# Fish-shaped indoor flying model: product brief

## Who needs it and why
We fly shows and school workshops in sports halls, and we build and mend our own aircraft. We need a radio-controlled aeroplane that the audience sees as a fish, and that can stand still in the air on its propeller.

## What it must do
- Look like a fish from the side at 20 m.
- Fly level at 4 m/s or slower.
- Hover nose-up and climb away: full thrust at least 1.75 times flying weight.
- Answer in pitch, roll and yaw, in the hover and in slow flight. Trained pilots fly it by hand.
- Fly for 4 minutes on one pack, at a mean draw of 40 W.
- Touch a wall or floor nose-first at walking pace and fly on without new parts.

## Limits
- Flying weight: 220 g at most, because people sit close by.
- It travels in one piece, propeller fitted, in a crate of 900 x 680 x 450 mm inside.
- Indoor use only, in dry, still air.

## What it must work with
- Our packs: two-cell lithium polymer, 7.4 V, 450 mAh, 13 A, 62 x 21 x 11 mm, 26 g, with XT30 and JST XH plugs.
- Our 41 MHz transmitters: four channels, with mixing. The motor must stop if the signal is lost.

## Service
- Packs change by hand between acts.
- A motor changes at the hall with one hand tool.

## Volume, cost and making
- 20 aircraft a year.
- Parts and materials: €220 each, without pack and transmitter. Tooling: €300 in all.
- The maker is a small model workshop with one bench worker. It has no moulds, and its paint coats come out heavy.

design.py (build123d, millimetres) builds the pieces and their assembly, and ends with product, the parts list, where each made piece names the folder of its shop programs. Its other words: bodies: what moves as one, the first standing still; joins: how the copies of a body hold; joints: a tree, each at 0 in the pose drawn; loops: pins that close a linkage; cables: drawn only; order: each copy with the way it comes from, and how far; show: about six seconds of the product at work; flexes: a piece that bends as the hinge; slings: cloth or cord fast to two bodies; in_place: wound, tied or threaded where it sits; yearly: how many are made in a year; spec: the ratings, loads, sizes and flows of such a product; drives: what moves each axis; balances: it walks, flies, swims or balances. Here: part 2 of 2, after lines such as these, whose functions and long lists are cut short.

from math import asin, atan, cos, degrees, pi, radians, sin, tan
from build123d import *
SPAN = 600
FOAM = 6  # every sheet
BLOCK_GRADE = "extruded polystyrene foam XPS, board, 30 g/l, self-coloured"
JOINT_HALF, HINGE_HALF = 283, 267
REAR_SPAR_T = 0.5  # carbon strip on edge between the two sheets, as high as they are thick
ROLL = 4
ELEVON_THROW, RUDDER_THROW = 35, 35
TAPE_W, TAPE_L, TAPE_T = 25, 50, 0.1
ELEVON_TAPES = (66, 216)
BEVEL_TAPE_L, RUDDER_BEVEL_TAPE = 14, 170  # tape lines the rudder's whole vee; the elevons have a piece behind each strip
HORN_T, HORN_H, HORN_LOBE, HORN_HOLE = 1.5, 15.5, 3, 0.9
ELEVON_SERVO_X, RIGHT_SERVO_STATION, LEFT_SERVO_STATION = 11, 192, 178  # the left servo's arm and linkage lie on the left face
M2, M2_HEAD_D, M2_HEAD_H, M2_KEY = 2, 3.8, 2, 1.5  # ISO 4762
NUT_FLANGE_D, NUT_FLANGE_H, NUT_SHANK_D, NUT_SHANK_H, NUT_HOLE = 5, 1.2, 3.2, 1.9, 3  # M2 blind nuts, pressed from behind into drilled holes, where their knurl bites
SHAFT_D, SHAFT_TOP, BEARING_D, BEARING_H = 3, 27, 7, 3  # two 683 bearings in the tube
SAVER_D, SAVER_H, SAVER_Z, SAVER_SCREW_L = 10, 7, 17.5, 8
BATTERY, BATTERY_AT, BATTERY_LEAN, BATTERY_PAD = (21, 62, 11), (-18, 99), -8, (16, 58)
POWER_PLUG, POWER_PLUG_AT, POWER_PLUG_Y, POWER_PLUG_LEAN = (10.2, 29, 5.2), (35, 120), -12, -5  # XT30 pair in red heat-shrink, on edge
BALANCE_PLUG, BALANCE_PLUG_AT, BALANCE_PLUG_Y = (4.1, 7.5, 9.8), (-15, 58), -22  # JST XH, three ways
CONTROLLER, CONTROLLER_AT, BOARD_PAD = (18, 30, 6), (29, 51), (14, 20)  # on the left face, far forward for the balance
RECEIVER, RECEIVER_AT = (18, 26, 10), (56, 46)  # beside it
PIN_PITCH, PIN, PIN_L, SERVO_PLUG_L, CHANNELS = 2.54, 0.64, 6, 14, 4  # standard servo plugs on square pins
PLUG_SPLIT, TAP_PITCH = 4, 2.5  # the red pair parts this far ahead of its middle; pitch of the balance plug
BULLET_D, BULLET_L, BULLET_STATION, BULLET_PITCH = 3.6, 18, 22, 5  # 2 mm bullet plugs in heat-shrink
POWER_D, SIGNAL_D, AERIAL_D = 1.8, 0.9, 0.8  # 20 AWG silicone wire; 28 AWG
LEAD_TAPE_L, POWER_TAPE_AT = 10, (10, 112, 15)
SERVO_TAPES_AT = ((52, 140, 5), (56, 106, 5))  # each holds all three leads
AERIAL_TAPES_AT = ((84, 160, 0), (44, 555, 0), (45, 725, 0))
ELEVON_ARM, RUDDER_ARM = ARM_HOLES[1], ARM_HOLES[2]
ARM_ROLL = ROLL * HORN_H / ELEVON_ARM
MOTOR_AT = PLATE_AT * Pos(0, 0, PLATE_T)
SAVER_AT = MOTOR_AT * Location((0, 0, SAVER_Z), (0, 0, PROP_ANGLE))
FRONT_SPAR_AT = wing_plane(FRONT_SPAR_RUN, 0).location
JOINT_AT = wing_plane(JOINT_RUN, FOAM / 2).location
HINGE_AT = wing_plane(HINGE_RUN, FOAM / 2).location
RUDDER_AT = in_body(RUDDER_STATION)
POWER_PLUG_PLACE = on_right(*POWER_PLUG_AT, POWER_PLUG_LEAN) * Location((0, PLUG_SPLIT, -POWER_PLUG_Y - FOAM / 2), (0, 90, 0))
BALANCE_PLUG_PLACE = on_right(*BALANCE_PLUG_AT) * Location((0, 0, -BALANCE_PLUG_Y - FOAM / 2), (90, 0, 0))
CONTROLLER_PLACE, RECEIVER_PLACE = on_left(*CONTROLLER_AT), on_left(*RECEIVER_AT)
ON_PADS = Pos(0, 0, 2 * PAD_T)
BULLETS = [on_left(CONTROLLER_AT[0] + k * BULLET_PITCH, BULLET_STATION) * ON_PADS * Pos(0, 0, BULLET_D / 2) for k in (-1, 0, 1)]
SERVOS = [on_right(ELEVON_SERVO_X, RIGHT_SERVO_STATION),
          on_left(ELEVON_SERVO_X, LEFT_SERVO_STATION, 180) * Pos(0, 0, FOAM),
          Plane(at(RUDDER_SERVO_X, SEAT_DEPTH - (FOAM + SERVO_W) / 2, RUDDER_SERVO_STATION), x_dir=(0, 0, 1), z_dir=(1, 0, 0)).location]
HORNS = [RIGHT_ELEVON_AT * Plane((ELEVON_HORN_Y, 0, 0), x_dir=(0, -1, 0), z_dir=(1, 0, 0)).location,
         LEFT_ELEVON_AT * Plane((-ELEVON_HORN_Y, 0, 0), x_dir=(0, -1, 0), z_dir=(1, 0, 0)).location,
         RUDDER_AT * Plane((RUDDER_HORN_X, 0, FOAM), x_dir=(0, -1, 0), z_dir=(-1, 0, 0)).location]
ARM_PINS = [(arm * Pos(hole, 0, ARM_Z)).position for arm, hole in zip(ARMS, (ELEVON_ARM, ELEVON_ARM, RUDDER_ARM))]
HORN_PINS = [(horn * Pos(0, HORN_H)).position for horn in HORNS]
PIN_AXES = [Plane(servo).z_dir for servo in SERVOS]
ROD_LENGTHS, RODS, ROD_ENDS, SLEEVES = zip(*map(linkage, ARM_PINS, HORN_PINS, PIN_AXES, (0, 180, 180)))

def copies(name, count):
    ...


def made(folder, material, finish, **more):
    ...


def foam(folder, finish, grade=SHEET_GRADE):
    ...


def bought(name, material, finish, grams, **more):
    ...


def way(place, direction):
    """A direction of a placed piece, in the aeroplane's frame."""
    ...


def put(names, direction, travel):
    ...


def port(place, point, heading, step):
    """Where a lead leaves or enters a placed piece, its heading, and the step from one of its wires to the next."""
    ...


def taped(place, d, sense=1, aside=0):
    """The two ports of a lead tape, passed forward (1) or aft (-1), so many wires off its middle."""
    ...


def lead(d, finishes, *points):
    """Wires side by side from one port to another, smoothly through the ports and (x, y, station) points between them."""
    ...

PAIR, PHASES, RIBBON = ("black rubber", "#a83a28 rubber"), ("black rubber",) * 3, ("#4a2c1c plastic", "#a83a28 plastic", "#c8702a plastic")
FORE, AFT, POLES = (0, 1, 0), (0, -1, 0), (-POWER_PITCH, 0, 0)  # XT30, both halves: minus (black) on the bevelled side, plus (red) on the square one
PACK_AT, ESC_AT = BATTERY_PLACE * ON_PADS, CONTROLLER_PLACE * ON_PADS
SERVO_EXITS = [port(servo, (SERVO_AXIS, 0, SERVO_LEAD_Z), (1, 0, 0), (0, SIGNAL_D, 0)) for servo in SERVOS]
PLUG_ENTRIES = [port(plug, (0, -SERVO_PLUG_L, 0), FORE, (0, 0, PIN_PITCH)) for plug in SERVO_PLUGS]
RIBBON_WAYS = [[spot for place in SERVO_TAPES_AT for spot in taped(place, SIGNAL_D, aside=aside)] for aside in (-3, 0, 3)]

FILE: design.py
CABLES = [
    # Pack to the red plug, and on through the body to the speed controller
    *lead(POWER_D, PAIR, port(PACK_AT, (6, BATTERY[1] / 2, 6), FORE, (0, 0, POWER_D)), (-2, -11, 60), (13, -12, 56), (29, -12, 74),
          port(POWER_PLUG_PLACE, (0, POWER_PLUG[1] / 2 - PLUG_SPLIT, 0), AFT, POLES)),
    *lead(POWER_D, PAIR, port(POWER_PLUG_PLACE, (0, -POWER_PLUG[1] / 2 - PLUG_SPLIT, 0), AFT, POLES), (31.5, -18, 166), (23.5, -23, 183), (11, -24, 187),
          (1, -21.5, 178.5), (-2, -14, 166), (-3, -4, 162.5), (-3, 3.5, 160.5), (-2, 12.5, 152), (5, 7, 135), *taped(POWER_TAPE_AT, POWER_D),
          port(ESC_AT, (5, -CONTROLLER[1] / 2, 2), FORE, (PIN_PITCH, 0, 0))),
    # Motor down to the plate, clear of the bell's rim, over the plate's edge to the bullet plugs, and on to the speed controller
    *lead(POWER_D, PHASES, port(MOTOR_AT, (8, 2, 3.1), (1, 0.1, -0.4), (0, POWER_D, 0)), (14, 2.5, -4), (22, 6, -4.5), (26, 7, -1.5),
          port(BULLETS[1], (0, BULLET_L / 2, 0), AFT, (BULLET_PITCH, 0, 0))),
    *lead(POWER_D, PHASES, port(BULLETS[1], (0, -BULLET_L / 2, 0), AFT, (BULLET_PITCH, 0, 0)), port(ESC_AT, (0, CONTROLLER[1] / 2, 2), AFT, (BULLET_PITCH, 0, 0))),
    # Right elevon, left elevon and rudder servos, and the speed controller, to the receiver's four channels
    *lead(SIGNAL_D, RIBBON, SERVO_EXITS[0], (27, 5, RIGHT_SERVO_STATION), (43, 5, 185), (53, 5, 164), *RIBBON_WAYS[0], PLUG_ENTRIES[0]),
    *lead(SIGNAL_D, RIBBON, SERVO_EXITS[1], (19.5, 2.5, LEFT_SERVO_STATION), (24, 5.5, LEFT_SERVO_STATION), (31, 5.5, 177.5), (45, 5, 166), *RIBBON_WAYS[1], PLUG_ENTRIES[1]),
    *lead(SIGNAL_D, RIBBON, SERVO_EXITS[2], (-28, -6, 169), (-18, -6, 166.5), (-4.5, -6.5, 166.5), (1, -3, 166), (3, 3, 164.5), (10.5, 7, 162), (34, 5.5, 162),
          *RIBBON_WAYS[2], PLUG_ENTRIES[2]),
    *lead(SIGNAL_D, RIBBON, port(ESC_AT, (-5, -CONTROLLER[1] / 2, 2), AFT, (SIGNAL_D, 0, 0)), (36, 8, 82), (44, 10, 91), PLUG_ENTRIES[3]),
    # The pack's three cell taps
    *lead(SIGNAL_D, (PAIR[0], *PAIR), port(PACK_AT, (-1, BATTERY[1] / 2, 3), FORE, (0, 0, SIGNAL_D)), (-15.2, -10.5, 60.5),
          port(BALANCE_PLUG_PLACE, (0, -BALANCE_PLUG[1] / 2, 0), FORE, (0, 0, TAP_PITCH))),
    *lead(AERIAL_D, ["#8a7f88 plastic"], port(RECEIVER_PLACE * ON_PADS, (-RECEIVER[0] / 2, 0, 2), (-1, 0, 0), FORE),
          (78, 5, 60), (84, 4, 95), *taped(AERIAL_TAPES_AT[0], AERIAL_D, -1), (80, 4, 300), (50, 4, 490), *taped(AERIAL_TAPES_AT[1], AERIAL_D, -1),
          (43, 4.5, 580), (43, 9, 602), (43, 4.5, 625), (43, 4, 645), *taped(AERIAL_TAPES_AT[2], AERIAL_D, -1),
          (45, 4.5, 745), (46, 12, 765), port(Pos(46, 60, AERIAL_D), (0, 0, 0), FORE, POLES)),
]

GREEN, BLUE = "#477a22 foam", "#1f4590 foam"
MOTOR = "brushless outrunner motor 2204, 2200 KV, shaft 3, radial mount, 7.4 V 12 A 90 W"
SERVO = "hobby servo sub-micro 6 g with potentiometer, plastic gears, 4.8 V, 0.08 N m, 0.11 s per 60 deg"
PACK = "lithium polymer battery pack 2S 7.4 V 0.45 Ah 30C"
RED_PAIR = "connector pair XT30, two 2 mm gold contacts at 5 mm, in red heat-shrink, 15 A"
ESC = "brushless speed controller 12 A, 2S, 5 V 2 A regulator, low-voltage cut-off"
TAPE = "fibre-reinforced hinge tape 25 mm, self-adhesive film, cut {} long"
SIDES = ("right elevon", "left elevon", "rudder")
ROD_NAMES = ("Right pushrod-1", "Left pushrod-1", "Rudder pushrod-1")
SURFACES = ("Right elevon-1", "Left elevon-1", "Rudder-1")
FIXED_EDGES = (["Rear wing-1"] * 4, ["Rear wing-1"] * 4, ["Back half-1", "Back half-1", "Belly half-1", "Back half-1"])
TAPES = (copies("Right hinge tape", 2), copies("Left hinge tape", 2), copies("Rudder hinge tape", 3))
LININGS = (copies("Right bevel tape", 2), copies("Left bevel tape", 2), ["Rudder bevel tape-1"])
LEAD_TAPES = ["Power lead tape-1", *copies("Servo lead tape", len(SERVO_TAPES_AT)), *copies("Aerial tape", 3)]
END_NAMES = [copies("Rod end", 6)[k:k + 2] for k in (0, 2, 4)]
SLEEVE_NAMES = [copies("Elevon rod sleeve", 4)[:2], copies("Elevon rod sleeve", 4)[2:], copies("Rudder rod sleeve", 2)]
HINGES = [(HINGE_AT * Pos(sum(ELEVON_TAPES) / 2, 0), [0, -1, 0], [-ELEVON_THROW - ROLL, ELEVON_THROW - ROLL]),
          (HINGE_AT * Pos(-sum(ELEVON_TAPES) / 2, 0), [0, -1, 0], [ROLL - ELEVON_THROW, ELEVON_THROW + ROLL]),
          (RUDDER_AT, [1, 0, 0], [-RUDDER_THROW, RUDDER_THROW])]
SERVO_STALL, SERVO_SPEED, SERVO_THROW = 0.08, 545, 60  # N m, degrees a second, degrees each way
OFF_CENTRE = (ARM_ROLL, ARM_ROLL, 0)  # of each servo as it stands
LEVERS = (HORN_H / ELEVON_ARM, HORN_H / ELEVON_ARM, (HORN_H + FOAM) / RUDDER_ARM)
THRUST, TO_BACK = way(MOTOR_AT, (0, 0, 1)), way(JOINT_AT, (0, 0, 1))
MOTOR_PARTS = ["Motor base-1", "Motor stator-1", "Motor bell-1", *copies("Motor bearing", 2)]

product = {
    "name": "Clownfish Drenalyn indoor flying model aeroplane",
    "yearly": 20,
    "balances": True,
    "pieces": {
        "Belly half": foam("belly_half", GREEN),
        "Back half": foam("back_half", GREEN),
        "Rudder": foam("rudder", GREEN),
        "Servo doubler": foam("servo_doubler", GREEN),
        "Main wing": foam("main_wing", BLUE),
        "Rear wing": foam("rear_wing", BLUE),
        "Right elevon": foam("right_elevon", BLUE),
        "Left elevon": foam("left_elevon", BLUE),
        "Eye": foam("eye", "white foam", BLOCK_GRADE),
        "Right gusset": foam("right_gusset", "grey foam", BLOCK_GRADE),
        "Left gusset": foam("left_gusset", "grey foam", BLOCK_GRADE),
        "Motor plate": made("motor_plate", "plywood", "plywood"),
        "Front spar": made("front_spar", "bamboo", "#1f4590 dyed bamboo"),
        "Tail stiffener": made("tail_stiffener", "bamboo", "bamboo"),
        "Horn": made("horn", "PC", "black plastic"),
        "Rod guide": made("rod_guide", "PC", "clear"),
        "Rod end": made("rod_end", "stainless spring steel 301", "stainless steel"),
        # Carbon, sleeves and tapes are bought by the metre and cut by hand; they are listed at their cut lengths
        "Rear spar": bought(f"pultruded carbon strip {FOAM} x {REAR_SPAR_T}, {2 * JOINT_HALF} long", "carbon fibre", "black plastic", 2.6),
        "Right pushrod": bought(f"pultruded carbon tube 2 x 1, {ROD_LENGTHS[0]} long", "carbon fibre", "black plastic", 1.1),
        "Left pushrod": bought(f"pultruded carbon tube 2 x 1, {ROD_LENGTHS[1]} long", "carbon fibre", "black plastic", 1.1),
        "Rudder pushrod": bought(f"pultruded carbon tube 2 x 1, {ROD_LENGTHS[2]} long", "carbon fibre", "black plastic", 1.5),
        "Elevon rod sleeve": bought("heat-shrink sleeve 3.2, red, 30 long", "polyolefin", "#b0402c plastic", 0.1),
        "Rudder rod sleeve": bought("heat-shrink sleeve 3.2, black, 30 long", "polyolefin", "black plastic", 0.1),
        "Right hinge tape": bought(TAPE.format(TAPE_L), "PET film", "#6d80a8 plastic", 0.1, flexible=True),
        "Left hinge tape": bought(TAPE.format(TAPE_L), "PET film", "#6d80a8 plastic", 0.1, flexible=True),
        "Rudder hinge tape": bought(TAPE.format(TAPE_L), "PET film", "#82a86a plastic", 0.1, flexible=True),
        **{name: bought(TAPE.format(BEVEL_TAPE_L), "PET film", "#6d80a8 plastic", 0.05, flexible=True) for name in ("Right bevel tape", "Left bevel tape")},
        "Rudder bevel tape": bought(f"{TAPE.format(RUDDER_BEVEL_TAPE)} and {BEVEL_TAPE_L} wide", "PET film", "#93ab82 plastic", 0.3, flexible=True),
        **{name: bought(TAPE.format(LEAD_TAPE_L), "PET film", "#82a86a plastic", 0.03, flexible=True) for name in ("Power lead tape", "Servo lead tape", "Aerial tape")},
        "Motor base": bought(MOTOR, "aluminium", "aluminium", 3),
        "Motor stator": bought(MOTOR, "copper on silicon steel", "copper", 10),
        "Motor bell": bought(MOTOR, "aluminium and steel", "#6b665e anodised", 11),
        "Motor bearing": bought(MOTOR, "bearing steel", "steel", 0.4),
        "Motor screw": {"bought": "ISO4762 M2x6, thread lock"},
        "Blind nut": bought("blind nut M2 for plywood, knurled shank 3.2, flange 5", "brass", "brass", 0.2, threads=[
            {"male": False, "d": M2, "pitch": 0.4, "from": [0, 0, NUT_SHANK_H], "to": [0, 0, -NUT_FLANGE_H]}]),
        "Prop saver": bought("prop saver for a 3 mm shaft, coned spigot 5.5", "aluminium", "#8c4a3c anodised", 1.5, threads=[
            {"male": False, "d": M2, "pitch": 0.4, "from": [0, side * SAVER_D / 2, SAVER_H / 2], "to": [0, side * SHAFT_D / 2, SAVER_H / 2]} for side in (-1, 1)]),
        "Saver screw": {"bought": "ISO4762 M2x8, thread lock"},
        "Saver band": bought("prop saver O-ring 15 x 2, stretched", "rubber NBR", "#8c2f22 rubber", 0.2),
        "Propeller": bought("propeller 7 x 3.5 inch, two blades, direct drive", "PP", "#f0603c plastic", 3),
        "Servo case": bought(SERVO, "ABS", "#1c2a28 plastic", 5.6),
        "Servo output": bought(SERVO, "acetal (POM)", "#2a2a2a plastic", 0.4),
        # The balance plug comes on the pack and each servo plug on its lead; the red pair and the bullet plugs are soldered to their wires
        "Battery": bought(PACK, "pouch cells in a PVC sleeve", "#23583f plastic", 26),
        "Battery plug": bought(RED_PAIR, "PA6", "#b8402c plastic", 1),
        "Balance plug": bought("plug JST XH, 3 ways", "PA6", "white plastic", 0.5),
        "Speed controller": bought(ESC, "circuit board in a PVC sleeve", "#30343c plastic", 8),
        "Controller socket": bought(RED_PAIR, "PA6", "#b8402c plastic", 1),
        "Receiver": bought("radio receiver 41 MHz, 4 channels, 5 V, with failsafe", "circuit board in a PVC sleeve", "black plastic", 6),
        "Servo plug": bought("servo plug, 3 ways at 2.54 mm, 3 A", "PA6", "black plastic", 0.3),
        "Bullet plug": bought("bullet connector pair 2 mm, 20 A, in heat-shrink", "brass in polyolefin", "black plastic", 0.5),
        **{name: bought("hook-and-loop fastener, self-adhesive, 16 x 58", "PA6 fabric", "black fabric", 0.2) for name in ("Battery hook tape", "Battery loop tape")},
        **{name: bought("hook-and-loop fastener, self-adhesive, 14 x 20", "PA6 fabric", "black fabric", 0.1) for name in ("Hook tape", "Loop tape")},
    },
    "bodies": {
        "airframe": ["Belly half-1"],
        "propeller": ["Motor bell-1", "Prop saver-1", *copies("Saver screw", 2), "Propeller-1", "Saver band-1"],
        "right elevon": ["Right elevon-1", "Horn-1"],
        "left elevon": ["Left elevon-1", "Horn-2"],
        "rudder": ["Rudder-1", "Horn-3", "Aerial tape-3"],
        **{f"{side} servo arm": [f"Servo output-{k + 1}"] for k, side in enumerate(SIDES)},
        **{f"{side} rod": [ROD_NAMES[k], *END_NAMES[k], *SLEEVE_NAMES[k]] for k, side in enumerate(SIDES)},
    },
    # Glue, all on bare polystyrene: foam-safe contact glue for foam on foam, polyurethane at the spars, epoxy at motor plate, horns and guides, low-melt glue at the servos.
    "joins": [[a, b, "glue"] for a, b in [
        *[(part, half) for part in ("Main wing-1", "Tail stiffener-1", "Motor plate-1") for half in ("Belly half-1", "Back half-1")],
        ("Back half-1", "Belly half-1"), ("Rear wing-1", "Belly half-1"), ("Rear wing-1", "Tail stiffener-1"),
        *[(part, "Main wing-1") for part in ("Motor plate-1", "Front spar-1", "Rear spar-1")], ("Rear spar-1", "Rear wing-1"),
        *[("Servo doubler-1", part) for part in ("Belly half-1", *copies("Servo case", 2))],
        *[(gusset, other) for gusset in ("Right gusset-1", "Left gusset-1") for other in ("Main wing-1", "Belly half-1", "Motor plate-1")],
        *[(eye, "Back half-1") for eye in copies("Eye", 2)],
        *[(part, "Belly half-1") for part in (*copies("Servo case", 3), *copies("Rod guide", 2), "Battery hook tape-1", *copies("Hook tape", 2))],
        ("Battery loop tape-1", "Battery-1"), ("Loop tape-1", "Speed controller-1"), ("Loop tape-2", "Receiver-1"),
        *zip(copies("Horn", 3), SURFACES),
        *[pair for k in range(3) for tape, edge in zip(TAPES[k] + LININGS[k], FIXED_EDGES[k]) for pair in ((tape, edge), (tape, SURFACES[k]))],
        ("Rudder bevel tape-1", "Belly half-1"), *[(tape, "Belly half-1") for tape in LEAD_TAPES[:-1]], (LEAD_TAPES[-1], "Rudder-1"),
        *[pair for k in range(3) for end, sleeve in zip(END_NAMES[k], SLEEVE_NAMES[k]) for pair in ((end, sleeve), (ROD_NAMES[k], sleeve))],
    ]] + [[nut, "Motor plate-1", "press"] for nut in copies("Blind nut", 4)] + [
        *[[plug, "Receiver-1", "press"] for plug in copies("Servo plug", CHANNELS)], ["Battery plug-1", "Controller socket-1", "press"]],
    # The transmitter's end points set the surfaces' ranges, for which the servos turn 56 of their 60 degrees at most; the bevels are the last stop.
    "joints": [
        {"name": "propeller", "type": "hinge", "on": "airframe", "moves": "propeller", "at": MOTOR_AT.position, "axis": THRUST},
        *[{"name": side, "type": "hinge", "on": "airframe", "moves": side, "at": place.position, "axis": axis, "range": span, "flexes": tapes[0]}
          for side, (place, axis, span), tapes in zip(SIDES, HINGES, TAPES)],
        *[{"name": f"{side} servo", "type": "hinge", "on": "airframe", "moves": f"{side} servo arm", "at": servo.position, "axis": axis,
           "range": [-SERVO_THROW - off, SERVO_THROW - off]} for side, servo, axis, off in zip(SIDES, SERVOS, PIN_AXES, OFF_CENTRE)],
        *[{"name": f"{side} rod", "type": "hinge", "on": f"{side} servo arm", "moves": f"{side} rod", "at": pin, "axis": axis,
           "range": [off - SERVO_THROW, off + SERVO_THROW]} for side, pin, axis, off in zip(SIDES, ARM_PINS, PIN_AXES, OFF_CENTRE)],
    ],
    "loops": [{"between": [f"{side} rod", side], "at": pin, "axis": axis} for side, pin, axis in zip(SIDES, HORN_PINS, PIN_AXES)],
    "slings": [[tape, "airframe", side] for k, side in enumerate(SIDES) for tape in TAPES[k][1:] + LININGS[k]],
    # The propeller takes 0.02 N m in the hover and 0.04 at 11,000 rpm, where it pulls 3.8 N. A servo lasts at a third of its stall torque.
    "drives": [
        {"joint": "propeller", "by": ["Motor stator-1", "Motor bell-1"], "rated": 0.024, "peak": 0.045, "speed": 66000, "brake": False},
        *[{"joint": side, "by": [f"Servo case-{k + 1}", f"Servo output-{k + 1}"], "rated": round(SERVO_STALL * lever / 3, 3),
           "peak": round(SERVO_STALL * lever, 3), "speed": round(SERVO_SPEED / lever), "brake": False} for k, (side, lever) in enumerate(zip(SIDES, LEVERS))],
    ],
    # Supply: the pack, 7.4 V and 13 A at most, feeds the speed controller through the red plug, which is the only switch: 4 A in the hover, 10 A in bursts.
    # A flight pack has no fuse or board of its own: the controller cuts off at low voltage, and the pack is charged off the model, with its balance plug.
    # Motor: three phase leads with bullet plugs from the controller, 5 A in the hover and 10 A at full thrust, cooled by the slipstream.
    # 5 V rail: the controller's regulator, 2 A, through its signal lead to the receiver, and on to three servos of 0.4 A at stall.
    # Each servo has its own H-bridge and potentiometer, and its own channel and three-wire lead.
    # There is no brake or stop button: throttle cut, failsafe and low-voltage cut-off stop the motor.
    "cables": CABLES,
    "order": [
        {"put": ["Belly half-1"]},
        put(["Servo doubler-1"], [0, 1, 0], 20),
        # Both sheets and the strip between them are glued lying on the wing's form, between films
        {"group": "wing", "steps": [{"put": ["Main wing-1"]}, put(["Front spar-1"], way(FRONT_SPAR_AT, (0, 0, -1)), 20),
                                    *[put([part], way(JOINT_AT, (0, -1, 0)), 30) for part in ("Rear spar-1", "Rear wing-1")]]},
        put(["@wing"], [-1, 0, 0], 80),
        put(["Tail stiffener-1"], TO_BACK, 80),
        put(["Back half-1"], [-1, 0, 0], 100),
        put(["Right gusset-1"], [0, -1, 0], 320), put(["Left gusset-1"], [0, 1, 0], 320),
        # The nuts are pressed in on the bench, so the motor goes on and off from the front with one key
        {"group": "motor mount", "steps": [{"put": ["Motor plate-1"]}, put(copies("Blind nut", 4), -THRUST, 10)]}, put(["@motor mount"], THRUST, 30),
        put(MOTOR_PARTS, THRUST, 20),
        put(copies("Motor screw", 4), THRUST, 40),
        put(["Servo case-1", "Servo output-1"], [0, -1, 0], 320),
        put(["Servo case-2", "Servo output-2"], [0, 1, 0], 320),
        put(["Servo case-3", "Servo output-3"], [0, -1, 0], 320),
        put(copies("Rod guide", 2), [0, -1, 0], 320),
        # Each rod gets its two sleeves, still wide, on the bench
        *[{"group": f"{side} rod", "steps": [{"put": [ROD_NAMES[k]]}, *[put([name], way(RODS[k], (end, 0, 0)), 40) for name, end in zip(SLEEVE_NAMES[k], (-1, 1))]]}
          for k, side in enumerate(SIDES)],
        put(["@rudder rod"], way(RODS[2], (1, 0, 0)), 450),
        *[step for k, side in enumerate(SIDES) for step in (
            {"group": side, "steps": [{"put": [SURFACES[k]]}, put(LININGS[k], way(HINGES[k][0], (0, 1, 1)), 30), put([f"Horn-{k + 1}"], way(HORNS[k], (0, 1, 0)), 30)]},
            put([f"@{side}"], [0, 0, -1], 200),
            put(TAPES[k], [0, 1, 0] if side == "rudder" else -TO_BACK, 320))],
        *[put([f"@{side} rod"], [1, 0, 0], 200) for side in SIDES[:2]],
        # The wire ends are hooked through their holes; their shanks go under the sleeves, which are shrunk with servo and surface at neutral
        *[{"put": ends, "in_place": "threaded"} for ends in END_NAMES],
        put(["Eye-1", "Battery hook tape-1"], [0, -1, 0], 320), put(["Eye-2", "Hook tape-1", "Hook tape-2"], [0, 1, 0], 320),
        {"group": "controller", "steps": [{"put": ["Speed controller-1"]}, put(["Loop tape-1"], [0, -1, 0], 10)]}, put(["@controller"], [0, 1, 0], 320),
        {"group": "receiver", "steps": [{"put": ["Receiver-1"]}, put(["Loop tape-2"], [0, -1, 0], 10)]}, put(["@receiver"], [0, 1, 0], 320),
        *[{"put": [plug], "path": [[0, 0, -10], [0, 320, 0]]} for plug in copies("Servo plug", CHANNELS)],
        put(copies("Bullet plug", 3), [0, 1, 0], 320),
        put(["Controller socket-1"], [0, -1, 0], 320),  # it comes through the lead hole on its wires, as the rudder servo's plug does
        put(LEAD_TAPES, [0, 1, 0], 320),
        put(["Prop saver-1"], THRUST, 20),
        *[put([name], way(SAVER_AT, (0, side, 0)), 40) for name, side in zip(copies("Saver screw", 2), (-1, 1))],
        put(["Propeller-1"], THRUST, 20),
        {"put": ["Saver band-1"], "in_place": "wound"},  # hooked under one screw, stretched over the hub and hooked under the other
        {"group": "battery", "steps": [{"put": ["Battery-1"]}, put(["Battery loop tape-1"], [0, 1, 0], 10)]}, put(["@battery"], [0, -1, 0], 320),
        put(["Balance plug-1"], [0, -1, 0], 320), {"put": ["Battery plug-1"], "path": [way(POWER_PLUG_PLACE, (0, 10, 0)), [0, -320, 0]]},
    ],
    "show": [
        {"move": {"propeller": 720, "right elevon": 25, "left elevon": 33}, "seconds": 1, "steady": True},
        {"move": {"propeller": 1800, "right elevon": -33, "left elevon": -25}, "seconds": 1, "steady": True},
        {"move": {"propeller": 2880, "right elevon": 30, "left elevon": -30}, "seconds": 1, "steady": True},
        {"move": {"propeller": 3960, "right elevon": -35, "left elevon": 35, "rudder": 32}, "seconds": 1, "steady": True},
        {"move": {"propeller": 5040, "right elevon": 0, "left elevon": 0, "rudder": -32}, "seconds": 1, "steady": True},
        {"move": {"propeller": 6120, "rudder": 0}, "seconds": 1, "steady": True},
    ],
    # Full throw under the air loads asks 0.024 N m of a servo, and twists an elevon's tip back 5 degrees. The watts are the mean draw of a flight
    "spec": {"grams": 195, "size": [None, SPAN, None], "use": "indoor", "volts": 7.4, "watts": 40, "run_hours": 0.07,
             "loads": [{"on": "Propeller-1", "newtons": 3.8, "way": THRUST},
                       *[{"joint": side, "newton_metres": moment} for side, moment in zip(SIDES, (0.035, 0.035, 0.05))]]},  # air loads at full throw
}
